We need a temporary grounding set for crews on three-phase overhead distribution lines. Once a line is proved dead, the lineman ties the three phases together and to the neutral. If the line comes alive by mistake, the set carries the fault until the breaker trips. So it's four clamps on cable legs that are joined together: three long legs with at least 1.6 m of cable each, and a short one with at least 200 mm for the neutral. We'd build about 1,500 sets a year. It's a mid-priced tool: crews won't pay for show, but they won't trust a flimsy one.

The clamps have to take round conductors from 4 to 38 mm. They go on and off with a standard hot stick, whose hook wants a ring 27 to 36 mm outside and 13 to 17 mm inside. Expect 27 Nm through the stick. Once tight, a clamp must stay tight in the wind. Fault duty is ASTM F855 grade 3: 27 kA for 15 cycles at 60 Hz. I want less than 1 milliohm from any phase clamp to the neutral clamp. Keep each clamp under 1 kg without its cable, because it's held at arm's length on a pole, and the whole set under 12.5 kg.

These sets live outdoors and in truck bins and get dragged about by their cables, so allow for 1 kN sideways on a leg where it leaves a fitting. A crew must be able to change a damaged leg with hand tools. We're a non-ferrous foundry with a machine shop and a few presses. Heat treatment has to be bought outside, and assembly is by hand at a bench.

**Design reasoning**

**What the fault and the pole ask for**

The fault sets the copper and the pole sets the weight, and they pull against each other. I start with the cable. 27 kA for 15 cycles is 27,000² × 0.25 s = 1.8 × 10⁸ A²s. In 2/0 rope (67.4 mm²) that heats the copper by about 300 K if no heat escapes. The next size down, 53.5 mm², would rise by over 600 K, which no jacket or crimp survives. Going up, 85 mm² adds 0.9 kg of copper over the four legs that this fault doesn't need, and 107 mm² adds 2 kg, which takes the set past 12.5 kg. So it is 2/0 fine-stranded rope, 18.5 mm over the jacket. The phase legs have about 1.83 m of jacketed cable and the neutral leg about 0.23 m.

**A clamp that centres 4 mm as well as 38 mm**

The clamp is a C that hangs on the conductor, with a screw lifting a jaw from below. The horn guides the conductor in, and the C carries the weight while the lineman turns the screw.

A flat seat would be simplest to cast. But a 4 mm conductor could then lie against the spine, 19.5 mm off the screw's axis, and 10 kN there would put 195 Nm of tilt on the jaw. A V of 120 degrees keeps every size over the screw. A 38 mm conductor touches both flanks and clears the spine by about 2 mm. A 4 mm one rests on the two edges of a groove in the apex. Teeth at 2.5 mm pitch are cut straight through the V to break the oxide.

The screw is 5/8-8 Acme. Its lead angle is about 4 degrees, far below the friction angle of 11 degrees or so, so it locks itself. With friction at 0.2, thread and tip together act like an arm of about 2.8 mm, so 27 Nm gives roughly 10 kN.

That thrust shapes the C. The spine's band is 51 mm wide and 6 mm thick, and on its own it would bend at 10 kN × 24.5 mm over a modulus of 306 mm³, which is 800 MPa. So a solid web stands behind it, 19 mm thick at the foot and 24 mm near the top, where it gets narrower. A beaded rib stiffens the arch.

Bronze would do for body and jaw, and it wears well. But they take about half a kilo of aluminium, and the same shapes in bronze would weigh about 1.4 kg, over the limit before the screw is added. I choose A356, heat treated to T6 for a yield of 210 MPa. As cast it would yield, so the outside heat treatment is worth paying for.

The screw stays in aluminium bronze, CuAl10, because it takes the wear. Its ring is 34 mm outside and 15 mm inside. The tip pushes on the floor of a socket in the jaw. A 3.5 mm spring pin lies in a groove round the tip and only pulls the jaw back down. The groove leaves 9.8 mm of diameter, so 10 kN is 133 MPa against 350. Two cheeks on the jaw straddle the spine and stop it turning.

**Keeping whip out of the crimps**

Fine strands break where a stiff crimp meets a loose cable, so at both ends something other than the crimp must take the bending.

At the clamp, a tinned copper ferrule ends in a 5/8-11 stud, screwed into a tapped boss until its shoulder seats, then locked by a brass jam nut over a toothed washer. The shoulder gives about 130 mm² of contact besides the thread. The stud leans 7 degrees, which leads the cable out to a saddle low on the body. There a steel strap squeezes sleeve and jacket by 1.1 mm. Its feet seat on milled lands, so the squeeze doesn't depend on who tightens the screws. Clear adhesive-lined shrink tube seals the bare strands.

Where the legs meet, I consider flat lugs stacked on one bolt. That is cheap, but one slack nut then opens all four legs, and the lugs take the bending. Instead each leg has its own eye bolt in a cast bronze block. A plain ferrule, 14 mm across, passes through the eye, and the nut behind the block pulls it into a round seat on both sides of a pocket. The eye hangs about 2 mm clear of the pocket's floor, so the bolt's force goes through the contact. At 38 Nm an M16 pulls about 12 kN, or 76 MPa on its stress area against 250. An arm cast in one with the eye carries a collar round the jacket, and that takes the whip.

**Making 1,500 sets**

Four clamps a set means 6,000 bodies and 6,000 jaws, enough to pay for permanent dies. Gravity die casting suits them. Ordinary pressure castings trap gas and blister in a T6 treatment. The body parts on the plane of the C and the jaw draws along the screw, both with draft. The teeth are broached, because the die's draft would leave their ends about 0.7 mm off a straight conductor.

The block and the eye bolts are sand cast, which suits 1,500 blocks and lets a core form the collar's bore. The eye screw is hot forged with its ring, then turned and threaded. Both ferrules are turned from copper bar, tinned and crimped. The strap comes off a progressive die and is zinc plated. Cable, sleeves, pins, nuts, washers and screws are bought.

At the bench, the jaw goes into the C, the screw runs up into its socket and the pin is pressed in. The sleeve slides on the cable and the ferrules are crimped. The clamp is spun onto the stud with a spanner on the crimp's hexagon, then come lock washer, jam nut, sleeve and strap. Last, the eye bolts drop into the block, the ferrules go through, the nuts are tightened and each path is measured.

**Where it stands against the brief**

- Conductors of 4 to 38 mm: met. The mouth opens to about 45 mm, and 2 mm of stroke is left on the smallest.
- Stick ring: met, at 34 mm outside and 15 mm inside. A 17 mm hole would save some 7 g on the screw, but it would lie right on the upper limit, and any forging a little over size would fail. At 15 mm there are 2 mm to spare either way.
- 27 Nm: to be tested. I estimate 137 MPa in the spine and 180 at the root of the last tooth, against 210. The sharp corner under the terminal boss reaches yield at one spot, in compression; it needs a radius, which isn't in the model yet. A greased thread would raise the thrust to nearly 15 kN and yield the metal locally at that root and at the corner over the screw boss, so grease belongs on the tip only, where it adds about 1 kN. That alone lifts the root to some 198 MPa, too near 210 for an estimate, and a thread can pick up grease in a truck bin. So the metal at the root and over the screw boss must be thickened, and so must the spine, which a greased thread would bring to some 200 MPa. Full torque against the open stop may dent the lip of the screw's tip, and it presses with nearly 9 kN on one side of the spring pin, whose rating of 9 kN holds only for double shear. Lip and pin must be worked out for it, and enlarged if they fail.
- Staying tight: the thread locks itself and every nut has a lock washer; wind and vibration are to be tested.
- 27 kA for 15 cycles: to be tested. The copper has the section, but the joints and the magnetic forces need proof. A set that has carried a fault is scrapped.
- Under 1 milliohm: to be tested. The cable is 0.53 (2.06 m at 67.4 mm²) and I estimate 0.7 with joints. Tin bronze conducts about a tenth as well as copper, so the block needs watching: its share of the resistance and its heating at 27 kA are still to be worked out.
- Leg lengths: met, at about 1.83 m and 0.23 m.
- 1 kN sideways: to be tested. I estimate that the arm yields at about 2 kN on the collar. At the clamp, 1 kN straight out of the saddle bends the strap to some 230 MPa of its 355, before the squeeze is added. The sum of both has to be found before release, and the strap made thicker if it passes 355.
- Clamp under 1 kg: about 0.7 by estimate, or 0.9 with the cable's ferrule in it. Set under 12.5 kg: 11.1. Both are to be weighed.
- Changing a leg with hand tools: met for a spare that comes with its ferrules crimped, since both ends are held by screws and nuts. Shrinking a new sleeve would take a hot-air gun, so the spare also comes with its sleeve already shrunk on. The sleeve bares 12 mm of the crimp's hexagon for the spanner and covers the other 20 mm. If it started 8 mm higher, it would leave only 4 mm, too little to turn the leg by.
- Outdoors: to be tested. Tinned copper in an aluminium boss is the joint to inspect, and the bronze screw can corrode its aluminium thread too. Protection for both has yet to be chosen.
- Mid-range price: not costed, so not shown; metal, bought parts, heat treatment and bench time have to be priced.

The plain ferrule is the other piece I would watch. It bridges the block's pocket under the full 12 kN. Its bending and shear over that 21 mm gap must be checked against the temper of the copper bar before any is ordered.

design.py (build123d, millimetres) builds the pieces and their assembly, and ends with product, the parts list, where each made piece names the folder of its shop programs. Its other words: bodies: what moves as one, the first standing still; joins: how the copies of a body hold; joints: a tree, each at 0 in the pose drawn; lifted: off the floor for this move; flexible: thin and springy; stops: copies that meet at the end of a range; loops: pins that close a linkage; order: each copy with the way it comes from, and how far; show: about six seconds of the product at work; set: formed after fitting; yearly: how many are made in a year; spec: the ratings, loads, sizes and flows of such a product; tools: tool points with their payload; harnesses: wires and cables with their ends, holds and runs, cut to length; tolerances: datums, sizes and fits that matter, by piece.

FILE: design.py
from math import cos, radians, tan

from build123d import *


# Clamp body. The screw is the Y axis, y = 0 is under its boss, and the die parts at z = 0.
DRAFT, EDGE = 1.5, 1.5
FLANGE, FLANGE_HALF, HORN_HALF = 6, 25.5, 6
BOSS_R, BOSS_FLAT, BOSS_H, BOSS_PROUD = 12.5, 11.2, 26.5, 0.5
SPINE_X = 21.5
APEX_Y, VEE, BROW_X = 117.5, 30, -15.5  # ASTM F855 class B clamp; the V centres conductors of 4 to 38 over the screw
SHOULDER, APEX, BROW = [(x, APEX_Y - abs(x) * tan(radians(VEE))) for x in (SPINE_X, 0, BROW_X)]
THROAT, HORN = (-23, 94), (-65, 83)
INSIDE_RADII, CORNER_R = (12, 24, 5, 24, 9), 4
TEETH, TOOTH_PITCH, TOOTH_LAND, TOOTH_DEPTH, SEAT_STOCK = 20, 2.5, 0.7, 0.9, 1.7
WEB_GAP, WEB_HEEL, WEB_HALF, WEB_SWELL = 14.5, 54, 9.5, 1.4  # the web thickens as it narrows upward
BEAD, FOOT_BEAD_HALF, FOOT_SAG = 4, 12, 1.5
RIB_HALF, RIB_BEAD_HALF = 6, 9
RIB_FOOT, RIB_CREST, RIB_END = (-42.5, 92), (8, 130.5), (42, 123)
LEAN = 7
TERMINAL_AT, TERMINAL_R, TERMINAL_H, TERMINAL_REACH = (54.5, 129), 13.5, 26, 56
NUT_FACE_D, FERRULE_FACE_D, FACE_DEPTH = 30, 24, 0.4  # the terminal boss is tapped 5/8-11 UNC and faced at both ends
UNDERCUT_D = 80  # the sweep of the cutter that faces its underside
UNDERCUT_AT = (UNDERCUT_D - FERRULE_FACE_D) / 2
LEAD_IN_D = 16.5  # countersink for the eye screw
CABLE_X, SADDLE_Y, SADDLE_R, SADDLE_W, SADDLE_ROOT, SADDLE_HALF = 66, 9, 10.5, 19.5, 47, 16
EAR_FRONT, EAR_BACK, EAR_R, EAR_SPAN = 58, 65.5, 9, 22
LAND_W, LAND_STOCK = 10, 1.8  # the strap's feet are screwed down on a milled land on each ear
STRAP_SCREW_D, STRAP_SCREW_L = 5, 30

# Eye screw, along Z from the underside of the jaw
SCREW_D, ROOT_D, LEAD, FLANK, ROOT_W = 15.875, 12.15, 3.175, 14.5, 1.1  # 5/8-8 Acme 2G, ASME B1.5; the boss is drawn without the 0.5 that its tap cuts over size
THREAD_TOP, THREAD_END, NECK_D = -0.5, -96.5, 12
EYE_Z, EYE_OUT, EYE_IN = -117, 34, 15  # for a hot stick's hook, ASTM F855 type I
TIP_D, TIP_L, GROOVE_D, GROOVE_W, GROOVE_R = 12, 19, 9.8, 5, 1.5  # the greased tip takes the thrust, 10 kN at 27 Nm and friction 0.2
HEAD_D = 12.6  # the tip's head passes through the tapped boss, and bears on the pin at the open stop

# Jaw, in the body's directions from the underside of its hub
JAW_Y, JAW_SHUT = 58, 88.4
JAW_HALF, CHEEK_IN, JAW_DRAFT = 30.5, 26.5, 1
LIP, HEEL, CROWN = (-12.5, 14), (20.5, 7.5), 26.5
JAW_FACE = [LIP, (-12, 18), (-5, CROWN), (5.5, CROWN), (17, 17), HEEL]
JAW_UNDER = [(-9, LIP[1]), (-5, 22.5), (10, 22.5), (15.5, HEEL[1])]
JAW_RADII, CHEEK_TIP = (6, 8, 10, 20), (25, 32)
HUB_R, HUB_FRONT, GUSSET, GUSSET_FOOT = 13, 11, 5, 10
SOCKET_D = 12.7
PIN_D, PIN_L, PIN_AT = 3.5, 24, (-6.8, 12.5)

# Cable ends. The stud ferrule runs along Z from its shoulder.
CABLE_D, CORE_D = 18.5, 11.9
STUD_D, STUD_PITCH, STUD_L, RELIEF_D, RELIEF_L = 15.875, 2.309, 38.5, 12.8, 5  # 5/8-11 UNC
SHOULDER_D, SHOULDER_L, FERRULE_L = 20.5, 15, 50
CRIMP_AF, CRIMP_D, CRIMP_L = 17.5, 19.5, 32
LOOSE_BORE, CRIMP_BORE = 12.2, 9.2  # before and after crimping on 67 mm2 of copper
NUT_AF, NUT_H = 23.8, 9.5
LOCK_D, LOCK_BORE, LOCK_T = 26, 17, 1.2
BARE_L = 9
SLEEVE_T, SLEEVE_FROM, SLEEVE_BEND = 1.4, 30, 110  # it leaves 12 of the crimp bare for a spanner
TAIL_Y, TAIL_L, TAIL_ANGLE = -8, 42, 5
SLEEVE_R = CABLE_D / 2 + SLEEVE_T
STRAP_T, STRAP_W, STRAP_HOLE = 2.5, 2 * EAR_R, 5.5
STRAP_R, STRAP_BEND, STRAP_ANGLE, STRAP_LIFT = 9.7, 4, 45, 1.2  # the bow squeezes sleeve and jacket by 12%
LAND_X = CABLE_X + STRAP_LIFT
PAN_D, PAN_H, PAN_WASHER_D, PAN_WASHER_T = 9.5, 3.7, 9.2, 1.2

# Terminal block. A station has its eye at the origin, and the ferrule's tip points along +X.
SAND_DRAFT = 2
PLATE_TOP, PLATE_UNDER = -3, -12
PLATE_HALF = [(55, 13.5), (31, 23), (20, 47), (9, 55), (-19, 60), (-30.5, 54), (-36, 22), (-55, 14)]
MID_X, SIDE_AT, FAN = 29, (-6.5, 37), 10
POCKET_R, POCKET_L, POCKET_FLOOR = 16.5, 21, 16
GUIDE_FROM, GUIDE_TO, GUIDE_Y, GUIDE_W, GUIDE_TOP = 11, 23, 11.5, 5.5, 5
PAD_L, PAD_W, PAD_Z, BOLT_HOLE = 33, 35, -24, 17.5
SEAT_D, SEAT_HALF, SHROUD_ROOM = 14.1, 44, 1
PLAIN_D, PLAIN_TIP, PLAIN_L, PLAIN_END = 14, 28.5, 61, 6  # the tip is solid, which keeps water out
SHROUD_D, SHROUD_BORE, SHROUD_L = 20, 17.3, 8  # crimped on the jacket, which it grips and seals
JACKET_END = SHROUD_L - PLAIN_L
RING_R, RING_L, EYE_BORE = 14, 17, 14.5
COLLAR_FROM, COLLAR_TO, COLLAR_R, COLLAR_BORE = -56, -38, 15, 22
ARM_TIP, ARM_W, ARM_FLAT, ARM_UNDER, ARM_EAVES, ARM_TOP = 18.5, 16, 6.5, 3, 13, 22
ARM_BACK = [(COLLAR_FROM + 1, COLLAR_R + 0.5), (COLLAR_TO - 2, ARM_TOP), (0, ARM_TOP), (ARM_TIP, ARM_EAVES + 1)]  # deepest where the cable bends it
BOLT_D, BOLT_PITCH, BOLT_BOSS, BOLT_FROM, BOLT_END = 16, 2, 16.6, -14.5, -45  # M16, 12 kN at 38 Nm
SPRING_D, SPRING_T, BOLT_NUT_AF, BOLT_NUT_H = 27.4, 3.5, 24, 14.8
DRAWN_DOWN = (EYE_BORE - PLAIN_D) / 2

LIES = [(-104, 136, 53.8, 19.5, 12.5, 12), (17, 224, 56.8, 27, 15, 7), (140, 280, 37.8, 4.5, 4.5, -10), (214, -116, 31, -7.5, 0, 0)]
TURNS = (-30, 1080, 350, 10)
BLOCK_AT, BLOCK_HEADING = (138, -290), 20
LEGS = [
    [(-23, 69, 57), (-17, 21, 58), (-17, -19, 56), (-27, -65, 51), (-45, -100, 45), (-76, -135, 36), (-107, -159, 29),
     (-151, -171, 21), (-187, -162, 15), (-221, -131, 11), (-236, -94, 10), (-237, -45, 10), (-224, -7, 10), (-195, 31, 10),
     (-160, 51, 10), (-113, 61, 10), (-73, 56, 10), (-32, 32, 10), (-9, 1, 12), (4, -45, 17), (1, -84, 23), (-19, -126, 28),
     (-48, -153, 30), (-90, -177, 28), (-127, -194, 27), (-171, -216, 26), (-205, -238, 27), (-241, -271, 29), (-261, -304, 30),
     (-262, -347, 29), (-242, -376, 24), (-201, -395, 17), (-161, -400, 12), (-112, -398, 11), (-73, -392, 13), (-26, -383, 21),
     (13, -377, 30), (60, -368, 41)],
    [(105, 170, 65), (113, 123, 59), (117, 83, 50), (116, 36, 41), (109, -3, 35), (90, -46, 29), (66, -78, 24), (31, -109, 18),
     (-3, -129, 12), (-48, -142, 10), (-88, -141, 10), (-132, -125, 10), (-162, -99, 10), (-180, -64, 10), (-181, -17, 10),
     (-162, 17, 10), (-121, 39, 11), (-81, 37, 15), (-39, 14, 22), (-17, -19, 30), (-8, -64, 42), (-20, -100, 53), (-53, -131, 61),
     (-89, -149, 62), (-134, -165, 58), (-172, -178, 50), (-207, -195, 41), (-247, -221, 29), (-272, -251, 20), (-284, -294, 13),
     (-272, -329, 10), (-236, -358, 10), (-198, -368, 10), (-149, -367, 11), (-110, -359, 15), (-64, -347, 23), (-26, -336, 31),
     (20, -327, 41)],
    [(197, 189, 48), (186, 151, 39), (168, 108, 27), (152, 72, 18), (133, 28, 12), (118, -8, 10), (97, -52, 10), (76, -87, 10),
     (43, -122, 10), (2, -149, 10), (-36, -161, 10), (-85, -162, 9), (-124, -151, 11), (-163, -124, 19), (-183, -89, 25),
     (-186, -42, 29), (-169, -8, 28), (-131, 17, 22), (-84, 15, 18), (-50, -5, 18), (-25, -45, 22), (-21, -82, 29), (-39, -123, 39),
     (-67, -150, 45), (-112, -172, 46), (-150, -185, 39), (-194, -206, 28), (-227, -230, 19), (-253, -268, 12), (-251, -310, 10),
     (-229, -337, 10), (-186, -349, 10), (-145, -343, 12), (-99, -326, 16), (-62, -310, 22), (-19, -291, 32), (18, -278, 40)],
    [(262, -208, 35), (242, -244, 43)],
]

TERMINAL = Pos(*TERMINAL_AT) * Rot(Z=LEAN)
FERRULE = TERMINAL * Pos(Y=-TERMINAL_H) * Rot(X=-90)
JACKET = FERRULE * Pos(Z=-FERRULE_L - BARE_L)
WEB_SIDE = Pos(Z=WEB_HALF) * Rot(X=WEB_SWELL)
KNEE_Y = TERMINAL_AT[1] - (CABLE_X - TERMINAL_AT[0]) / tan(radians(LEAN))
TAIL = Pos(CABLE_X, TAIL_Y) * Rot(Z=-TAIL_ANGLE) * Pos(Y=-TAIL_L)
STATIONS = [Pos(SIDE_AT[0], -SIDE_AT[1]) * Rot(Z=FAN), Pos(X=-MID_X), Pos(*SIDE_AT) * Rot(Z=-FAN), Pos(X=MID_X) * Rot(Z=180)]
UP = (Align.CENTER, Align.CENTER, Align.MIN)
DOWN = (Align.CENTER, Align.CENTER, Align.MAX)


def slope(angle):
    return tan(radians(angle))


def drafted(sketch, height, edge=0, taper=DRAFT, top=None):
    """A cast wall that rises from the parting with draft, rounded along its top, which may slant."""
    with BuildPart() as wall:
        extrude(sketch, height, dir=(0, 0, 1))
        draft(wall.faces().sort_by(Axis.Z)[1:-1], Plane.XY, taper)
        if top:
            split(bisect_by=top, keep=Keep.BOTTOM)
        if edge:
            fillet(wall.faces().sort_by(Axis.Z)[-1].edges(), edge)
    return wall.part


def turned(*profile):
    """A round body through (radius, z) points."""
    with BuildPart() as body:
        with BuildSketch(Plane.XZ):
            Polygon(*profile, align=None)
        revolve(axis=Axis.Z)
    return body.part


def inside_line():
    with BuildLine() as line:
        FilletPolyline((0, BOSS_H), (SPINE_X, BOSS_H), SHOULDER, APEX, BROW, THROAT, HORN, radius=INSIDE_RADII)
    return line.wire()


def on_seat(*places):
    """Points of the V, each given by its way from the apex and its depth into the metal."""
    line = inside_line()
    apex = line.param_at_point(line.closest_points(APEX)[0])
    spots = [(apex + along / line.length, depth) for along, depth in places]
    return [tuple(line @ at + (line % at).cross(Vector(0, 0, depth)))[:2] for at, depth in spots]


def serration():
    """The outline that the broach cuts straight through the V; a groove lies in the apex."""
    groove = (TOOTH_PITCH - TOOTH_LAND) / 2
    teeth = on_seat(*[((k - TEETH / 2) * TOOTH_PITCH + side, depth) for k in range(TEETH + 1) for side, depth in ((-groove, 0), (0, TOOTH_DEPTH), (groove, 0))])
    return [*teeth[1:-1], (-BOSS_R, HORN[1]), (BOSS_R, HORN[1])]


def half_seat():
    """The stock in the V that the teeth are cut from."""
    ways = [(k - TEETH / 2) * TOOTH_PITCH for k in range(0, TEETH + 1, 2)]
    with BuildSketch() as stock:
        Polygon(*on_seat(*[(along, FLANGE / 2) for along in ways], *[(-along, -SEAT_STOCK) for along in ways]), align=None)
    return drafted(stock.sketch, FLANGE_HALF)


def half_flange():
    """The wide band that lines the C; it narrows to the screw boss and to the horn's tip."""
    with BuildSketch() as band:
        with BuildLine():
            add(inside_line())
            offset(amount=FLANGE, side=Side.RIGHT)
        make_face()
        fillet(band.vertices().sort_by(Axis.X)[:2], FLANGE / 2 - 0.3)
        x, y, side = SPINE_X + FLANGE, BOSS_H - FLANGE, INSIDE_RADII[0] + FLANGE
        Polygon((x, y), (x, y + side), (x - side, y), align=None)
        fillet(band.vertices().sort_by_distance((x, y))[0], CORNER_R)
    with BuildPart() as flange:
        add(drafted(band.sketch, FLANGE_HALF))
        for y, reach, narrow, wide in ((HORN[1] - FLANGE, 45, (HORN[0] - 3, HORN_HALF), THROAT[0]),
                                       (0, BOSS_H + 10, (-1, BOSS_R - 1.5), SPINE_X - 6)):
            with BuildSketch(Plane.XZ.offset(-y)):
                with BuildLine():
                    edge = FilletPolyline(narrow, (wide, FLANGE_HALF), (wide + 10, FLANGE_HALF), radius=5)
                    Polyline(edge @ 1, (wide + 10, 2 * FLANGE_HALF), (narrow[0], 2 * FLANGE_HALF), narrow)
                make_face()
            extrude(amount=reach, dir=(0, 1, 0), mode=Mode.SUBTRACT)
        rim = [e for f in flange.faces() if f.normal_at().Z > 0.4 for e in f.edges()]
        fillet([e for e in rim if rim.count(e) == 1], EDGE)
    return flange.part


def half_ribs():
    """The beaded rib over the arch, and the web behind the spine with the bead along its foot."""
    top = (TERMINAL * Pos(-WEB_GAP, -TERMINAL_H / 2)).position
    heel = (WEB_HEEL, BEAD / 2)
    crest = Edge.make_three_point_arc(RIB_FOOT, RIB_CREST, RIB_END)
    foot = Edge.make_three_point_arc((BEAD / 2, BEAD / 2 + 1), (heel[0] / 2, BEAD / 2 - FOOT_SAG), heel)
    walls = []
    for arc, corners, side, bead_half in ((crest, [(SPINE_X, THROAT[1])], Plane.XY.offset(RIB_HALF), RIB_BEAD_HALF),
                                          (foot, [top, (BOSS_R / 2, top.Y)], Plane(WEB_SIDE), FOOT_BEAD_HALF)):
        with BuildSketch() as web:
            with BuildLine():
                add(arc)
                Polyline(arc @ 1, *corners, arc @ 0)
            make_face()
            fillet(web.vertices(), BEAD / 2)
        with BuildSketch() as bead:
            SlotArc(arc, BEAD)
        walls += [drafted(web.sketch, TERMINAL_R, EDGE, top=side), drafted(bead.sketch, bead_half, EDGE)]
    return walls


def half_saddle():
    """One arm of the cable saddle, with its ear."""
    tip = EAR_SPAN + EAR_R
    with BuildPart() as saddle:
        with BuildSketch(Plane.XZ) as plan:
            Polygon((SADDLE_ROOT, 0), (EAR_BACK, 0), (EAR_BACK - tip * slope(DRAFT), tip + 1), (EAR_FRONT + 0.5, tip + 1),
                    (EAR_FRONT, SADDLE_HALF), (SADDLE_ROOT + 0.5, FOOT_BEAD_HALF + 1), align=None)
            fillet(plan.vertices().filter_by_position(Axis.Y, 1, SADDLE_HALF), 3)
        extrude(amount=SADDLE_W, both=True)
        with BuildSketch(Plane.YZ) as side:
            Polygon((-SADDLE_W / 2, 0), (SADDLE_W / 2, 0), (EAR_R, tip), (-EAR_R, tip), align=None)
            fillet(side.vertices().group_by(Axis.Y)[-1], EAR_R - 0.5)
        extrude(amount=CABLE_X, dir=(1, 0, 0), mode=Mode.INTERSECT)
        rim = [e for f in saddle.faces() if abs(f.normal_at().X) < 0.001 for e in f.edges()]
        fillet([e for e in rim if rim.count(e) == 1 and e.center().Z > 0.5], EDGE)
        half, end = LAND_W / 2, EAR_SPAN + LAND_W / 2
        with BuildSketch(Plane.YZ.offset(EAR_FRONT + EDGE)) as land:
            Polygon((-half - end * slope(DRAFT), 0), (half + end * slope(DRAFT), 0), (half, end), (-half, end), align=None)
            fillet(land.vertices().group_by(Axis.Y)[-1], half - 0.5)
        extrude(amount=SADDLE_W)
        split(bisect_by=Plane((LAND_X + LAND_STOCK, 0, 0), z_dir=(-1, 0, -slope(DRAFT))))
    return Pos(Y=SADDLE_Y) * saddle.part


def half_boss(radius, height, reach):
    """A boss along Y with drafted ends; toward -X it is drawn out, or flattened, to reach."""
    with BuildSketch() as side:
        Rectangle(3 * (reach + radius), height)
    with BuildPart() as boss:
        with BuildSketch(Plane.XZ):
            Circle(radius)
            if reach > radius:
                Rectangle(reach + EDGE, 2 * radius, align=(Align.MAX, Align.CENTER))
        extrude(amount=height, both=True)
        add(drafted(side.sketch, 2 * radius), mode=Mode.INTERSECT)
        fillet([e for e in boss.edges() if e.center().Z > 1 and e.center().X > -reach and abs(e.center().Y) > 1], EDGE)
        split(bisect_by=Plane((-reach, 0, 0), z_dir=(1, 0, -slope(DRAFT))))
    return boss.part


def blend(body, near, radius):
    """Fills the inside corner that passes nearest to a point."""
    fillet(min(body.edges(), key=lambda e: e.distance_to(near)), radius)


def body_casting():
    line = inside_line()
    with BuildPart() as body:
        add(TERMINAL * Pos(Y=-TERMINAL_H / 2) * half_boss(TERMINAL_R, TERMINAL_H + 2 * FACE_DEPTH, TERMINAL_REACH))
        for wall in half_ribs():
            add(wall)
        with BuildSketch():
            with BuildLine():
                add(line)
                Polyline(HORN, (HORN[0], BOSS_H), (0, BOSS_H))
            make_face()
            offset(amount=FLANGE / 2, kind=Kind.INTERSECTION)
        extrude(amount=FLANGE_HALF, both=True, mode=Mode.SUBTRACT)
        add(half_flange())
        add(Pos(Y=BOSS_H / 2) * half_boss(BOSS_R, BOSS_H + 2 * BOSS_PROUD, BOSS_FLAT))
        blend(body, point(WEB_SIDE, SPINE_X + FLANGE, JAW_Y, 0), EDGE)
        blend(body, (SPINE_X, BEAD, WEB_HALF), 0.9)
        blend(body, (THROAT[0], SHOULDER[1], RIB_HALF), 2.5)
        blend(body, (RIB_CREST[0], RIB_CREST[1] - BEAD / 2, RIB_HALF), 1.4)
        blend(body, (SPINE_X, SHOULDER[1] + FLANGE, TERMINAL_R), 1)
        add(half_saddle())
        add(half_seat())
        mirror(about=Plane.XY)
    return body.part


def make_body():
    with BuildPart() as body:
        add(body_casting())
        with BuildSketch():
            Polygon(*serration(), align=None)
        extrude(amount=FLANGE_HALF + 1, both=True, mode=Mode.SUBTRACT)
        Cylinder(SCREW_D / 2, 3 * BOSS_H, rotation=(90, 0, 0), mode=Mode.SUBTRACT)
        with Locations(Pos(Y=-1) * Rot(X=-90)):
            Cone(LEAD_IN_D / 2 + 1, 0, LEAD_IN_D / 2 + 1, align=UP, mode=Mode.SUBTRACT)
        with Locations(FERRULE):
            Cylinder(STUD_D / 2, TERMINAL_H, align=UP, mode=Mode.SUBTRACT)
            with Locations((UNDERCUT_AT, 0)):
                Cylinder(UNDERCUT_D / 2, 3, align=DOWN, mode=Mode.SUBTRACT)
            with Locations((0, 0, TERMINAL_H)):
                Cylinder(NUT_FACE_D / 2, 5, align=UP, mode=Mode.SUBTRACT)
        with Locations((LAND_X + LAND_STOCK, SADDLE_Y)):
            Box(2 * LAND_STOCK, SADDLE_W, 2 * (EAR_SPAN + EAR_R), mode=Mode.SUBTRACT)
        with Locations((CABLE_X, SADDLE_Y)):
            Cylinder(SADDLE_R, 2 * SADDLE_W, rotation=(90, 0, 0), mode=Mode.SUBTRACT)
            with Locations((0, 0, EAR_SPAN), (0, 0, -EAR_SPAN)):
                Cylinder(STRAP_SCREW_D / 2, STRAP_SCREW_L, rotation=(0, 90, 0), mode=Mode.SUBTRACT)
    return body.part


def under_jaw():
    """The outline of all that lies under the jaw's shell; the die parts along it."""
    with BuildSketch() as under:
        with BuildLine():
            FilletPolyline(*JAW_UNDER, radius=(8, 11))
            Polyline(JAW_UNDER[-1], (60, HEEL[1]), (60, -30), (-60, -30), (-60, LIP[1]), JAW_UNDER[0])
        make_face()
    return under.sketch


def jaw_casting():
    lean = (CHEEK_TIP[1] + 1) * slope(JAW_DRAFT)
    with BuildPart() as hub:
        with BuildSketch(Plane.XZ.offset(-CROWN + 2)) as plan:
            Circle(HUB_R)
            Rectangle(HUB_R, 2 * HUB_R, align=(Align.MAX, Align.CENTER))
            split(bisect_by=Plane.YZ.offset(-HUB_FRONT))
            fillet(plan.vertices().group_by(Axis.X)[0], 2)
        extrude(amount=CROWN - 2)
        draft(hub.faces().sort_by(Axis.Y)[1:-1], Plane.XZ.offset(-CROWN + 2), DRAFT)
        with BuildSketch(Plane.YZ):
            Polygon((CROWN - 2, -JAW_HALF + 2), (CROWN - 2, JAW_HALF - 2), (GUSSET_FOOT, HUB_R - 2), (GUSSET_FOOT, 2 - HUB_R), align=None)
        gussets = extrude(amount=GUSSET, both=True, mode=Mode.PRIVATE)
        with BuildSketch():
            Polygon((0, 0), (GUSSET - 2, 0), (GUSSET - 1, CROWN), (-1, CROWN), align=None)
        add(gussets & extrude(amount=JAW_HALF, both=True, mode=Mode.PRIVATE))
        extrude(under_jaw(), JAW_HALF, both=True, mode=Mode.INTERSECT)
    with BuildPart() as cheeks:
        with BuildSketch() as side:
            with BuildLine():
                TangentArc((0, CROWN), CHEEK_TIP, tangent=(1, 0))
                Polyline(CHEEK_TIP, (CHEEK_TIP[0] + 1, HEEL[1]), (0, HEEL[1]), (0, CROWN))
            make_face()
            fillet(side.vertices().sort_by(Axis.Y)[-1], 2)
        extrude(amount=JAW_HALF, both=True)
        with BuildSketch(Plane.YZ):
            Polygon((0, -CHEEK_IN), (CHEEK_TIP[1] + 1, -CHEEK_IN - lean), (CHEEK_TIP[1] + 1, CHEEK_IN + lean), (0, CHEEK_IN), align=None)
        extrude(amount=JAW_HALF, both=True, mode=Mode.SUBTRACT)
    with BuildPart() as jaw:
        with BuildSketch():
            with BuildLine():
                FilletPolyline(*JAW_FACE, radius=JAW_RADII)
                Polyline(HEEL, (LIP[0], HEEL[1]), LIP)
            make_face()
        extrude(amount=JAW_HALF, both=True)
        add(cheeks.part)
        under = extrude(under_jaw(), JAW_HALF, both=True, mode=Mode.SUBTRACT)
        with BuildSketch(Plane.YZ):
            Polygon((0, -JAW_HALF), (CHEEK_TIP[1] + 1, lean - JAW_HALF), (CHEEK_TIP[1] + 1, JAW_HALF - lean), (0, JAW_HALF), align=None)
        extrude(amount=JAW_HALF, both=True, mode=Mode.INTERSECT)
        sides = jaw.faces().sort_by(Axis.Z)
        fillet([e for e in sides[0].edges() + sides[-1].edges() if under.distance_to(e @ 0.5) > 0.1], 0.8)
        add(hub.part)
        blend(jaw, (HUB_R * 0.7, TIP_L, HUB_R * 0.7), 2)
    return jaw.part


def make_jaw():
    with BuildPart() as jaw:
        add(jaw_casting())
        Cylinder(SOCKET_D / 2, 2 * TIP_L, rotation=(90, 0, 0), mode=Mode.SUBTRACT)
        with Locations(PIN_AT):
            Cylinder(PIN_D / 2, 2 * HUB_R + 2, mode=Mode.SUBTRACT)
    return jaw.part


def screw_eye():
    with BuildPart() as eye:
        with Locations((0, 0, EYE_Z)):
            Torus((EYE_OUT + EYE_IN) / 4, (EYE_OUT - EYE_IN) / 4, rotation=(90, 0, 0))
        ring = EYE_Z + (EYE_OUT + EYE_IN) / 4
        with BuildSketch(Plane.XZ) as neck:
            Polygon((0, ring - 2), (3, ring - 2), (NECK_D / 2, ring + 2), (NECK_D / 2, THREAD_END), (0, THREAD_END), align=None)
            fillet(neck.vertices().group_by(Axis.X)[-1].sort_by(Axis.Y)[0], 5)
        revolve(axis=Axis.Z)
    return eye.part


def screw_profile():
    head, tip, crest = HEAD_D / 2, TIP_D / 2, SCREW_D / 2
    return [(head - 0.3, TIP_L), (head, TIP_L - 0.3), (head, PIN_AT[1]), (tip, PIN_AT[1]),
            (tip, THREAD_TOP), (crest, THREAD_TOP - 1.5), (crest, THREAD_END + 1), (NECK_D / 2, THREAD_END)]


def make_eye_screw():
    depth, start = (SCREW_D - ROOT_D) / 2 + 0.3, THREAD_TOP + LEAD / 2
    with BuildPart() as one_turn:
        with BuildSketch(Plane.XZ):
            with Locations((ROOT_D / 2 + depth / 2, 0)):
                Trapezoid(ROOT_W + 2 * depth * slope(FLANK), depth, 90 - FLANK, rotation=90)
        sweep(path=Edge.make_helix(LEAD, LEAD, ROOT_D / 2), is_frenet=True)
    with BuildPart() as screw:
        add(turned((0, TIP_L), *screw_profile(), (0, THREAD_END)))
        with BuildSketch(Plane.XZ):
            with Locations((GROOVE_D / 2 + GROOVE_R, PIN_AT[1])):
                SlotOverall(GROOVE_W, 2 * GROOVE_R, rotation=90)
        revolve(axis=Axis.Z, mode=Mode.SUBTRACT)
        for turn in range(1, round((start - THREAD_END) / LEAD) + 2):
            add(Pos(Z=start - turn * LEAD) * one_turn.part, mode=Mode.SUBTRACT, clean=False)
        add(screw_eye(), clean=False)
    return screw.part


def stud_profile():
    stud, relief = STUD_D / 2, RELIEF_D / 2
    return [(relief, STUD_L), (stud, STUD_L - 1.5), (stud, RELIEF_L), (relief, RELIEF_L), (relief, 0),
            (SHOULDER_D / 2, 0), (SHOULDER_D / 2, -SHOULDER_L)]


def make_stud_ferrule():
    crimp = CRIMP_L - FERRULE_L
    with BuildPart() as ferrule:
        with BuildSketch(Plane.XY.offset(crimp)) as die:
            RegularPolygon(CRIMP_AF / 2, 6, major_radius=False)
        extrude(amount=-CRIMP_L)
        extrude(die.sketch, STUD_L - crimp, taper=-30)
        add(turned((0, STUD_L), *stud_profile(), (CRIMP_D / 2, crimp), (CRIMP_D / 2, -FERRULE_L), (CRIMP_BORE / 2, -FERRULE_L),
                   (CRIMP_BORE / 2, crimp), (0, crimp + CRIMP_BORE / 2 * slope(31))), mode=Mode.INTERSECT)
    return ferrule.part


def make_strands(*profile):
    """The stripped end of a cable's copper rope."""
    return turned((0, profile[0][1]), *profile, (0, profile[-1][1]))


def plain_outside(barrel, shroud):
    """Barrel and shroud as (radius, z), from the solid tip to the mouth."""
    r = PLAIN_D / 2
    swell = [(r, 2 - PLAIN_END), (barrel / 2, -PLAIN_END)] if barrel > PLAIN_D else []
    return [(r - 0.8, 0), (r, -0.8), *swell, (barrel / 2, JACKET_END + (shroud - barrel) / 2), (shroud / 2, JACKET_END), (shroud / 2, -PLAIN_L)]


def plain_inside(bore, shroud):
    """The rooms for jacket and rope, from the mouth; each ends in a drill's cone."""
    return [(shroud / 2, -PLAIN_L), (shroud / 2, JACKET_END), (bore / 2, JACKET_END + (shroud - bore) / 2 * slope(31)),
            (bore / 2, -PLAIN_END), (0, bore / 2 * slope(31) - PLAIN_END)]


def make_plain_ferrule():
    return turned((0, 0), *plain_outside(PLAIN_D, SHROUD_D), *plain_inside(CRIMP_BORE, SHROUD_BORE))


def strap_line():
    """Corners of the strap's underside, from one foot over the cable to the other."""
    peak = STRAP_R / cos(radians(STRAP_ANGLE))
    knee, end = (peak - STRAP_LIFT) / slope(STRAP_ANGLE), EAR_SPAN + STRAP_W / 2
    return [(-end, STRAP_LIFT), (-knee, STRAP_LIFT), (0, peak), (knee, STRAP_LIFT), (end, STRAP_LIFT)]


def make_strap():
    with BuildPart() as strap:
        with BuildSketch(Plane.YZ):
            with BuildLine():
                FilletPolyline(*strap_line(), radius=(STRAP_BEND + STRAP_T, STRAP_R, STRAP_BEND + STRAP_T))
                offset(amount=STRAP_T, side=Side.LEFT)
            make_face()
        extrude(amount=STRAP_W, both=True)
        with BuildSketch():
            SlotCenterToCenter(2 * EAR_SPAN, STRAP_W, rotation=90)
            with Locations((0, EAR_SPAN), (0, -EAR_SPAN)):
                Circle(STRAP_HOLE / 2, mode=Mode.SUBTRACT)
        extrude(amount=2 * STRAP_R, mode=Mode.INTERSECT)
    return strap.part


def guide_rib(length):
    with BuildSketch() as plan:
        SlotOverall(length, GUIDE_W)
    return Pos(Z=PLATE_TOP - 2) * drafted(plan.sketch, GUIDE_TOP - PLATE_TOP + 2, EDGE, 5)


def block_pocket():
    """The room that an eye sinks into."""
    with BuildPart() as pocket:
        with BuildSketch(Plane.YZ) as section:
            Rectangle(2 * POCKET_R + 2, 2 * POCKET_R)
            chamfer(section.vertices().group_by(Axis.Y)[0], POCKET_R + 1 - POCKET_FLOOR / 2)
            fillet(section.vertices().group_by(Axis.Y)[0], 4)
        extrude(amount=POCKET_L, both=True)
        with BuildSketch(Plane.XY.offset(PLATE_TOP)):
            RectangleRounded(POCKET_L, 2 * POCKET_R, 6)
        extrude(amount=-POCKET_R, taper=SAND_DRAFT, mode=Mode.INTERSECT)
        fillet([e for e in pocket.edges() if e.bounding_box().max.Z < PLATE_TOP - 1], 2)
    return pocket.part


def block_notch():
    """The room in the plate's edge for a ferrule's shroud."""
    r, floor = SHROUD_D / 2 + SHROUD_ROOM, PLAIN_TIP + JACKET_END
    with BuildPart() as notch:
        with BuildSketch(Plane.XY.offset(PLATE_TOP)):
            with Locations((floor + 2 - r, 0)):
                Circle(r)
        extrude(amount=-POCKET_R, taper=SAND_DRAFT)
        add(Rot(Y=90) * turned((0, floor - SHROUD_L), (r, floor - SHROUD_L), (r, floor), (0, floor + r)))
    return notch.part


def block_casting(stock=0):
    with BuildSketch() as outline:
        Polygon(*PLATE_HALF, *[(x, -y) for x, y in reversed(PLATE_HALF)], align=None)
        fillet([v for v in outline.vertices() if POCKET_R < abs(v.Y) < SIDE_AT[1]], 12)
        fillet([v for v in outline.vertices() if not POCKET_R < abs(v.Y) < SIDE_AT[1]], 3)
    with BuildSketch() as pad:
        RectangleRounded(PAD_L, PAD_W, 12)
    pocket, notch, short, long = block_pocket(), block_notch(), guide_rib(GUIDE_TO - GUIDE_FROM), guide_rib(2 * (MID_X - GUIDE_FROM))
    middle = (GUIDE_FROM + GUIDE_TO) / 2
    with BuildPart() as block:
        add(Pos(Z=PLATE_UNDER) * drafted(outline.sketch, PLATE_TOP - PLATE_UNDER, 1, SAND_DRAFT))
        with Locations(*STATIONS):
            add(Pos(Z=PLATE_UNDER) * Rot(X=180) * drafted(pad.sketch, PLATE_UNDER - PAD_Z + stock, 0, 8))
        fillet([e for w in block.faces().filter_by_position(Axis.Z, PLATE_UNDER - 0.1, PLATE_UNDER + 0.1)[0].inner_wires() for e in w.edges()], 2)
        with Locations(*STATIONS):
            with Locations((-middle, GUIDE_Y), (-middle, -GUIDE_Y)):
                add(short)
        with Locations(*STATIONS[::2]):
            with Locations((middle, GUIDE_Y), (middle, -GUIDE_Y)):
                add(short)
        with Locations((0, GUIDE_Y), (0, -GUIDE_Y)):
            add(long)
        with Locations(*STATIONS):
            add(pocket, mode=Mode.SUBTRACT)
            add(notch, mode=Mode.SUBTRACT)
    return block.part


def make_block():
    with BuildPart() as block:
        add(block_casting())
        with Locations(*STATIONS):
            Cylinder(BOLT_HOLE / 2, -2 * PAD_Z, mode=Mode.SUBTRACT)
            with Locations((0, 0, (SEAT_D - PLAIN_D) / 2)):
                Cylinder(SEAT_D / 2, 2 * SEAT_HALF, rotation=(0, 90, 0), mode=Mode.SUBTRACT)
    return block.part


def half_ring(radius, start, end, edge):
    """A round boss along X, with ends that have draft from the parting at y = 0."""
    lean = (radius + 1) * slope(SAND_DRAFT)
    with BuildPart() as ring:
        with BuildSketch(Plane.YZ):
            Circle(radius)
        extrude(amount=-2 * COLLAR_FROM, both=True)
        with BuildSketch():
            Polygon((start, 0), (end, 0), (end - lean, radius + 1), (start + lean, radius + 1), align=None)
        extrude(amount=2 * radius, both=True, mode=Mode.INTERSECT)
        fillet(ring.edges().filter_by(GeomType.ELLIPSE), edge)
    return ring.part


def half_arm():
    """A bar with bevelled sides; its flat crest flares where the back falls to the collar and to the tip."""
    with BuildSketch() as side:
        with BuildLine():
            FilletPolyline(*ARM_BACK, radius=40)
            Polyline(ARM_BACK[-1], (ARM_TIP, ARM_UNDER), (ARM_BACK[0][0], ARM_UNDER), ARM_BACK[0])
        make_face()
    with BuildPart() as arm:
        add(drafted(side.sketch, ARM_W / 2, taper=SAND_DRAFT))
        split(bisect_by=Plane((0, ARM_EAVES, ARM_W / 2), z_dir=(0, (ARM_FLAT - ARM_W) / 2, ARM_EAVES - ARM_TOP)))
    return (Rot(X=90) * arm.part).mirror(Plane.XZ)


def eye_bolt_head():
    """Eye, arm and collar as cast."""
    with BuildPart() as head:
        add(half_ring(RING_R, -RING_L / 2, RING_L / 2, 3))
        add(half_ring(COLLAR_R, COLLAR_FROM, COLLAR_TO, 0.8))
        add(half_arm())
        mirror(about=Plane.XZ)
    return head.part


def make_eye_bolt():
    r = BOLT_D / 2
    with BuildPart() as bolt:
        add(eye_bolt_head())
        add(turned((0, 0), (BOLT_BOSS / 2, 0), (BOLT_BOSS / 2, BOLT_FROM), (r, BOLT_FROM), (r, BOLT_END + 1.2), (r - 1.2, BOLT_END), (0, BOLT_END)))
        Cylinder(EYE_BORE / 2, -2 * COLLAR_FROM, rotation=(0, 90, 0), mode=Mode.SUBTRACT)
        add(Rot(Y=90) * turned(*collar_bore(), (0, collar_bore()[-1][1]), (0, collar_bore()[0][1])), mode=Mode.SUBTRACT)
    return bolt.part


def collar_bore():
    """The cored room for the jacket and the ferrule's shroud, as (radius, x); its mouth is flared."""
    r, shroud = COLLAR_BORE / 2, PLAIN_TIP + JACKET_END
    return [(r + 1.2, COLLAR_FROM - 1), (r, COLLAR_FROM + 3), (r, shroud), (r - 5, shroud + 8)]


def crimp_section(wall=0):
    with BuildSketch() as section:
        RegularPolygon(CRIMP_AF / 2 + wall, 6, major_radius=False)
        Circle(CRIMP_D / 2 + wall, mode=Mode.INTERSECT)
    return section.sketch


def make_sleeve():
    """Heat-shrink tube, as shrunk over crimp, bare strands and jacket."""
    inner = [(CRIMP_AF / 2 - 0.2, -FERRULE_L), (CABLE_D / 2 - 1, -FERRULE_L - BARE_L / 2), (CABLE_D / 2, -FERRULE_L - BARE_L)]
    with BuildPart() as sleeve:
        with BuildLine():
            FilletPolyline(JACKET.position, (CABLE_X, KNEE_Y), (CABLE_X, TAIL_Y), TAIL.position, radius=SLEEVE_BEND)
        with BuildSketch(Plane(JACKET)):
            Circle(SLEEVE_R)
            Circle(CABLE_D / 2, mode=Mode.SUBTRACT)
        sweep()
        add(FERRULE * turned(*inner, *[(r + SLEEVE_T, z) for r, z in reversed(inner[1:])], (CRIMP_D / 2 + 1, -FERRULE_L)))
        with BuildSketch(Plane(FERRULE).offset(-FERRULE_L)):
            add(crimp_section(SLEEVE_T))
            add(crimp_section(), mode=Mode.SUBTRACT)
        extrude(amount=FERRULE_L - SLEEVE_FROM)
    return sleeve.part


def make_nut(across_flats, height, bore):
    flat = across_flats / 2
    with BuildPart() as nut:
        with BuildSketch():
            RegularPolygon(flat, 6, major_radius=False)
        extrude(amount=height)
        add(turned((bore / 2, 0), (flat, 0), (flat + 3, 3 * slope(30)), (flat + 3, height - 3 * slope(30)), (flat, height), (bore / 2, height)), mode=Mode.INTERSECT)
    return nut.part


def make_ring(outside, bore, height, slit=0):
    with BuildPart() as ring:
        with BuildSketch():
            Circle(outside / 2)
            Circle(bore / 2, mode=Mode.SUBTRACT)
            if slit:
                Rectangle(outside, slit, align=(Align.MAX, Align.CENTER), mode=Mode.SUBTRACT)
        extrude(amount=height)
    return ring.part


def make_strap_screw():
    with BuildPart() as screw:
        Cylinder(PAN_D / 2, PAN_H, align=UP)
        fillet(screw.edges().sort_by(Axis.Z)[-1], 2)
        Cylinder(STRAP_SCREW_D / 2, STRAP_SCREW_L, align=DOWN)
        chamfer(screw.edges().sort_by(Axis.Z)[0], 0.6)
        with BuildSketch(Plane.XY.offset(PAN_H)):
            Rectangle(5, 1)
            Rectangle(1, 5)
        extrude(amount=-2, mode=Mode.SUBTRACT)
    return screw.part


def point(place, *xyz):
    return tuple((place * Pos(*xyz)).position)


def way(place, *xyz):
    return tuple((place * Pos(*xyz)).position - place.position)

CLAMPS = [Pos(x, y, z) * Rot(Z=heading) * Rot(X=-pitch) * Rot(Y=roll) for x, y, z, heading, pitch, roll in LIES]
JAWS = [clamp * Pos(Y=JAW_Y + LEAD * turn / 360) for clamp, turn in zip(CLAMPS, TURNS)]
STRAPS = [clamp * Pos(CABLE_X, SADDLE_Y) * Plane.YZ.location for clamp in CLAMPS]
STRAP_FEET = [place * Pos(0, y, STRAP_LIFT + STRAP_T) for place in STRAPS for y in (EAR_SPAN, -EAR_SPAN)]
BLOCK = Pos(*BLOCK_AT, DRAWN_DOWN - BOLT_END) * Rot(Z=BLOCK_HEADING)
SEATS = [BLOCK * station for station in STATIONS]

if __name__ == "__main__":
    body, jaw, eye_screw, strap, sleeve = make_body(), make_jaw(), make_eye_screw(), make_strap(), make_sleeve()
    stud_ferrule, plain_ferrule, eye_bolt = make_stud_ferrule(), make_plain_ferrule(), make_eye_bolt()
    jam_nut, nut = make_nut(NUT_AF, NUT_H, STUD_D), make_nut(BOLT_NUT_AF, BOLT_NUT_H, BOLT_D)
    lock_washer, spring_washer = make_ring(LOCK_D, LOCK_BORE, LOCK_T), make_ring(SPRING_D, BOLT_D + 0.2, SPRING_T, 1.5)
    pin, strap_screw = make_ring(PIN_D, PIN_D - 1.5, PIN_L, 0.3), make_strap_screw()
    strap_washer = make_ring(PAN_WASHER_D, STRAP_SCREW_D + 0.1, PAN_WASHER_T, 0.6)
    clamp_strands = make_strands((CRIMP_BORE / 2, CRIMP_L - FERRULE_L), (CRIMP_BORE / 2, -FERRULE_L),
                                 (CORE_D / 2, -FERRULE_L - BARE_L / 2), (CORE_D / 2, -FERRULE_L - BARE_L))
    block_strands = make_strands((CRIMP_BORE / 2, -PLAIN_END), (CRIMP_BORE / 2, JACKET_END + 2), (CORE_D / 2, JACKET_END))
    assembly = Compound(children=[
        BLOCK * make_block(),  # Terminal block-1
        *[seat * Pos(Z=-DRAWN_DOWN) * eye_bolt for seat in SEATS],  # Eye bolt
        *[seat * Pos(Z=PAD_Z - SPRING_T) * spring_washer for seat in SEATS],  # Spring washer
        *[seat * Pos(Z=PAD_Z - SPRING_T - BOLT_NUT_H) * nut for seat in SEATS],  # Block nut
        *[seat * Pos(X=PLAIN_TIP) * Rot(Y=90) * plain_ferrule for seat in SEATS],  # Plain ferrule
        *[seat * Pos(X=PLAIN_TIP) * Rot(Y=90) * block_strands for seat in SEATS],  # Block-end strands
        *[clamp * body for clamp in CLAMPS],  # Clamp body
        *[place * jaw for place in JAWS],  # Jaw
        *[place * Rot(X=-90) * Rot(Z=turn) * eye_screw for place, turn in zip(JAWS, TURNS)],  # Eye screw
        *[place * Pos(*PIN_AT, -PIN_L / 2) * pin for place in JAWS],  # Spring pin
        *[clamp * FERRULE * stud_ferrule for clamp in CLAMPS],  # Stud ferrule
        *[clamp * FERRULE * clamp_strands for clamp in CLAMPS],  # Clamp-end strands
        *[clamp * FERRULE * Pos(Z=TERMINAL_H) * lock_washer for clamp in CLAMPS],  # Lock washer
        *[clamp * FERRULE * Pos(Z=TERMINAL_H + LOCK_T) * jam_nut for clamp in CLAMPS],  # Jam nut
        *[clamp * sleeve for clamp in CLAMPS],  # Shrink sleeve
        *[place * strap for place in STRAPS],  # Strap
        *[foot * strap_washer for foot in STRAP_FEET],  # Strap washer
        *[foot * Pos(Z=PAN_WASHER_T) * strap_screw for foot in STRAP_FEET],  # Strap screw
    ])


def thread(male, d, pitch, start, end):
    return [{"male": male, "d": d, "pitch": pitch, "from": start, "to": end}]


def leg(n):
    clamp, seat, crimp = CLAMPS[n - 1], SEATS[n - 1], {"by": "ferrule", "amps": AMPS, "mm2": 70}
    strap, shroud = point(clamp, CABLE_X, SADDLE_Y, 0), point(seat, PLAIN_TIP + JACKET_END, 0, 0)
    lie = Spline(strap, point(clamp * TAIL, 0, TAIL_L / 2, 0), point(clamp * TAIL, 0, 0, 0), *LEGS[n - 1], point(seat, COLLAR_FROM, 0, 0), shroud)
    steps = round(lie.length / CABLE_D)
    return {"name": f"Leg {n}", "after": f"@block end {n}",  # the cable is crimped on the bench and comes in with its ferrules
            "ends": {"clamp": {"on": f"Stud ferrule-{n}", "drawn": f"Clamp-end strands-{n}", "at": point(clamp * JACKET, 0, 0, 0),
                               "out": way(clamp * JACKET, 0, 0, -1), **crimp},
                     "block": {"on": f"Plain ferrule-{n}", "drawn": f"Block-end strands-{n}", "at": shroud,  # the jacket ends on the floor of the crimped shroud
                               "out": way(seat, -1, 0, 0), **crimp}},
            "holds": {"strap": {"by": f"Shrink sleeve-{n}", "at": strap, "along": way(clamp, 0, -1, 0)}},  # strap and saddle grip it through the sleeve
            "runs": [["clamp", 36, "strap"],
                     {"via": ["strap", round(lie.length), *[tuple(lie @ (k / steps)) for k in range(1, steps)], "block"], "dressed": True}],
            "cables": [{"kind": "1x70 yellow flex grounding cable", "d": CABLE_D, "from": "clamp", "to": "block",  # 2/0 AWG is 67.4 mm2
                        "cores": [["EARTH", "1", "1", "yellow", AMPS]]}]}


def bench_steps(n):
    """The clamp and the two ends of its cable are built aside."""
    clamp = CLAMPS[n - 1]
    return [{"group": f"clamp {n}", "steps": [
                {"put": [f"Clamp body-{n}"]},
                {"put": [f"Jaw-{n}"], "path": [way(clamp, 0, -20, 0), way(clamp, -100, 0, 0)]},
                {"put": [f"Eye screw-{n}"], "from": way(clamp, 0, -1, 0), "travel": 95, "lead": LEAD, "at": point(clamp, 0, 0, 0)},
                {"put": [f"Spring pin-{n}"], "from": way(clamp, 0, 0, 1), "travel": 50}]},
            {"group": f"clamp end {n}", "steps": [
                {"put": [f"Clamp-end strands-{n}"]},
                {"put": [f"Stud ferrule-{n}"], "from": way(clamp * FERRULE, 0, 0, 1), "travel": 35}]},
            {"group": f"block end {n}", "steps": [
                {"put": [f"Block-end strands-{n}"]},
                {"put": [f"Plain ferrule-{n}"], "from": way(SEATS[n - 1], 1, 0, 0), "travel": 65}]}]


def fitting_steps(n):
    """The clamp is spun home on the stud and locked, with a spanner on the bare crimp. Sleeve and strap follow, then the block's end."""
    clamp, above, below = CLAMPS[n - 1], (0, 0, 1), (0, 0, -1)
    up, back = way(clamp * FERRULE, 0, 0, 1), way(clamp, 1, 0, 0)
    return [{"put": [f"@clamp {n}"], "from": above, "travel": 100},
            {"put": [f"@clamp end {n}"], "path": [way(clamp * FERRULE, 0, 0, -STUD_L - 2), way(clamp, 30, 0, 0)],
             "lead": STUD_PITCH, "at": point(clamp * FERRULE, 0, 0, 0)},
            {"put": [f"Lock washer-{n}"], "from": up, "travel": 20},
            {"put": [f"Jam nut-{n}"], "from": up, "travel": 20},
            {"put": [f"Shrink sleeve-{n}"], "path": [way(clamp * FERRULE, 0, 0, -40), way(clamp, 30, 0, 0)]},  # it slides up the cable unshrunk
            {"put": [f"Strap-{n}"], "from": back, "travel": 25},
            {"put": [f"Strap washer-{2 * n - 1}", f"Strap washer-{2 * n}"], "from": back, "travel": 20},
            {"put": [f"Strap screw-{2 * n - 1}", f"Strap screw-{2 * n}"], "from": back, "travel": 35},
            {"put": [f"Eye bolt-{n}"], "from": above, "travel": 55},
            {"put": [f"@block end {n}"], "from": way(SEATS[n - 1], -1, 0, 0), "travel": 90},
            {"put": [f"Spring washer-{n}"], "from": below, "travel": 20},
            {"put": [f"Block nut-{n}"], "from": below, "travel": 20}]


def screwed_to(n, y):
    """Degrees that screw n turns to bring its jaw's hub to the height y."""
    return (y - JAW_Y) / LEAD * 360 - TURNS[n - 1]


FOUR, AMPS = (1, 2, 3, 4), 300  # legs 1 to 3 go to the phases, leg 4 to earth
JAW_OPEN = BOSS_H + BOSS_PROUD

product = {
    "name": "Three-phase temporary grounding set",
    "yearly": 1500,
    "pieces": {
        "Terminal block": {"folder": "block", "material": "bronze CuSn12", "finish": "#7d5f4b bronze"},
        "Eye bolt": {"folder": "eye_bolt", "material": "bronze CuAl10", "finish": "#7a6a3c bronze",  # cast CuAl10Fe5Ni5, yield 250
                     "threads": thread(True, BOLT_D, BOLT_PITCH, [0, 0, BOLT_FROM - 3], [0, 0, BOLT_END])},
        "Clamp body": {"folder": "body", "material": "aluminium A356", "finish": "aluminium",  # heat treated to T6, yield 210
                       "threads": thread(False, SCREW_D, LEAD, [0, 0, 0], [0, BOSS_H, 0])
                       + thread(False, STUD_D, STUD_PITCH, point(FERRULE, 0, 0, 0), point(FERRULE, 0, 0, TERMINAL_H))},
        "Jaw": {"folder": "jaw", "material": "aluminium A356", "finish": "aluminium"},  # heat treated to T6
        "Eye screw": {"folder": "eye_screw", "material": "bronze CuAl10", "finish": "#a8843f bronze",  # forged CuAl10Ni5Fe4, yield 350
                      "threads": thread(True, SCREW_D, LEAD, [0, 0, THREAD_TOP], [0, 0, THREAD_END])},
        "Stud ferrule": {"folder": "stud_ferrule", "material": "copper ETP", "finish": "tin", "set": True,
                         "threads": thread(True, STUD_D, STUD_PITCH, [0, 0, RELIEF_L], [0, 0, STUD_L])},
        "Plain ferrule": {"folder": "plain_ferrule", "material": "copper ETP", "finish": "tin", "set": True},
        "Strap": {"folder": "strap", "material": "structural steel S355", "finish": "zinc steel"},
        "Strap screw": {"bought": "ISO7045 M5x30"},
        "Strap washer": {"bought": "split lock washer DIN 127 M5", "material": "stainless spring steel 301", "finish": "stainless steel"},
        "Spring pin": {"bought": "slotted spring pin ISO 8752 3.5 x 24", "material": "stainless steel 420", "finish": "stainless steel"},
        "Jam nut": {"bought": "brass jam nut 5/8-11 UNC", "material": "brass C360", "finish": "brass",
                    "threads": thread(False, STUD_D, STUD_PITCH, [0, 0, 0], [0, 0, NUT_H])},
        "Lock washer": {"bought": "toothed lock washer DIN 6797 J 17", "material": "stainless spring steel 301", "finish": "stainless steel"},
        "Block nut": {"bought": "ISO4032 M16", "material": "phosphor bronze", "finish": "bronze"},
        "Spring washer": {"bought": "split lock washer DIN 127 M16", "material": "phosphor bronze", "finish": "bronze"},
        # The strands are the cable's own stripped ends, and are not bought apart from it
        "Clamp-end strands": {"bought": "2/0 copper rope of the cable, stripped 41", "material": "copper", "finish": "copper"},
        "Block-end strands": {"bought": "2/0 copper rope of the cable, stripped 47", "material": "copper", "finish": "copper"},
        "Shrink sleeve": {"bought": "clear adhesive-lined heat-shrink tube 24/8, 124 long", "material": "LDPE", "finish": "clear", "flexible": True},
    },
    "bodies": {"set": ["Terminal block-1"],
               **{f"screw {n}": [f"Eye screw-{n}"] for n in FOUR},
               **{f"jaw {n}": [f"Jaw-{n}", f"Spring pin-{n}"] for n in FOUR}},
    # The pin is drawn closed from its free 3.9 to the hole's size; the sleeve is shrunk on, not pressed
    "joins": [join for n in FOUR for join in ([f"Spring pin-{n}", f"Jaw-{n}", "press"], [f"Shrink sleeve-{n}", f"Stud ferrule-{n}", "press"],
                                              [f"Stud ferrule-{n}", f"Clamp-end strands-{n}", "crimp"], [f"Plain ferrule-{n}", f"Block-end strands-{n}", "crimp"])],
    "joints": [joint for n, clamp in zip(FOUR, CLAMPS) for joint in (
        {"name": f"screw {n}", "type": "screw", "on": "set", "moves": f"screw {n}", "at": point(clamp, 0, BOSS_H / 2, 0),
         "axis": way(clamp, 0, 1, 0), "pitch": LEAD, "range": [screwed_to(n, JAW_OPEN), screwed_to(n, JAW_SHUT)], "lifted": True},
        {"name": f"jaw {n}", "type": "slide", "on": "set", "moves": f"jaw {n}", "at": point(JAWS[n - 1], 0, 0, 0),
         "axis": way(clamp, 0, 1, 0), "range": [screwed_to(n, y) * LEAD / 360 for y in (JAW_OPEN, JAW_SHUT)], "lifted": True})],
    "loops": [{"between": [f"screw {n}", f"jaw {n}"], "at": point(place, 0, PIN_AT[1], 0), "axis": way(place, 0, 1, 0)} for n, place in zip(FOUR, JAWS)],
    "stops": [{"joint": f"screw {n}", "at": screwed_to(n, y), "between": [f"Jaw-{n}", f"Clamp body-{n}"]} for n in FOUR for y in (JAW_OPEN, JAW_SHUT)],
    "tolerances": {"Jaw": {"datums": [[0, TIP_L, 0], [*PIN_AT, PIN_L / 3]], "features": [{"at": [SOCKET_D / 2, PIN_AT[1], 0], "position": 0.2}]}},
    "harnesses": [leg(n) for n in FOUR],
    "order": [{"put": ["Terminal block-1"]}, *[step for n in FOUR for step in bench_steps(n) + fitting_steps(n)]],
    "show": [{"move": {f"screw {n}": screwed_to(n, 45) for n in FOUR}, "seconds": 1.5},
             {"move": {"screw 4": screwed_to(4, JAW_SHUT - 2)}, "seconds": 2},
             {"move": {f"screw {n}": screwed_to(n, JAW_SHUT - 2) for n in FOUR[:3]}, "seconds": 2},
             {"move": {f"screw {n}": 0 for n in FOUR}, "seconds": 1.5}],
    "spec": {"volts": 600, "amps": AMPS, "hz": 60, "ka": 27, "watts_lost": 170, "cooling": "AN", "grams": 11100,  # ASTM F855 grade 3; the volts are the jacket's; 5.3 kg is cable
             "mates": [["Clamp body-4", "round conductor 4 to 38"], ["Eye screw-4", "hot stick eye"], ["Stud ferrule-4", "5/8-11"]],
             "swap": {"pull": way(CLAMPS[3], 0, 1, 0), "grip": "Eye screw-4", "release": "screw 4", "live": False, "tools": True},
             "work": [{"drive": "screw 4", "by": "arm", "out": "jaw 4", "travel": JAW_SHUT - JAW_OPEN}],
             "loads": [{"joint": "screw 4", "newton_metres": 27}]},
}
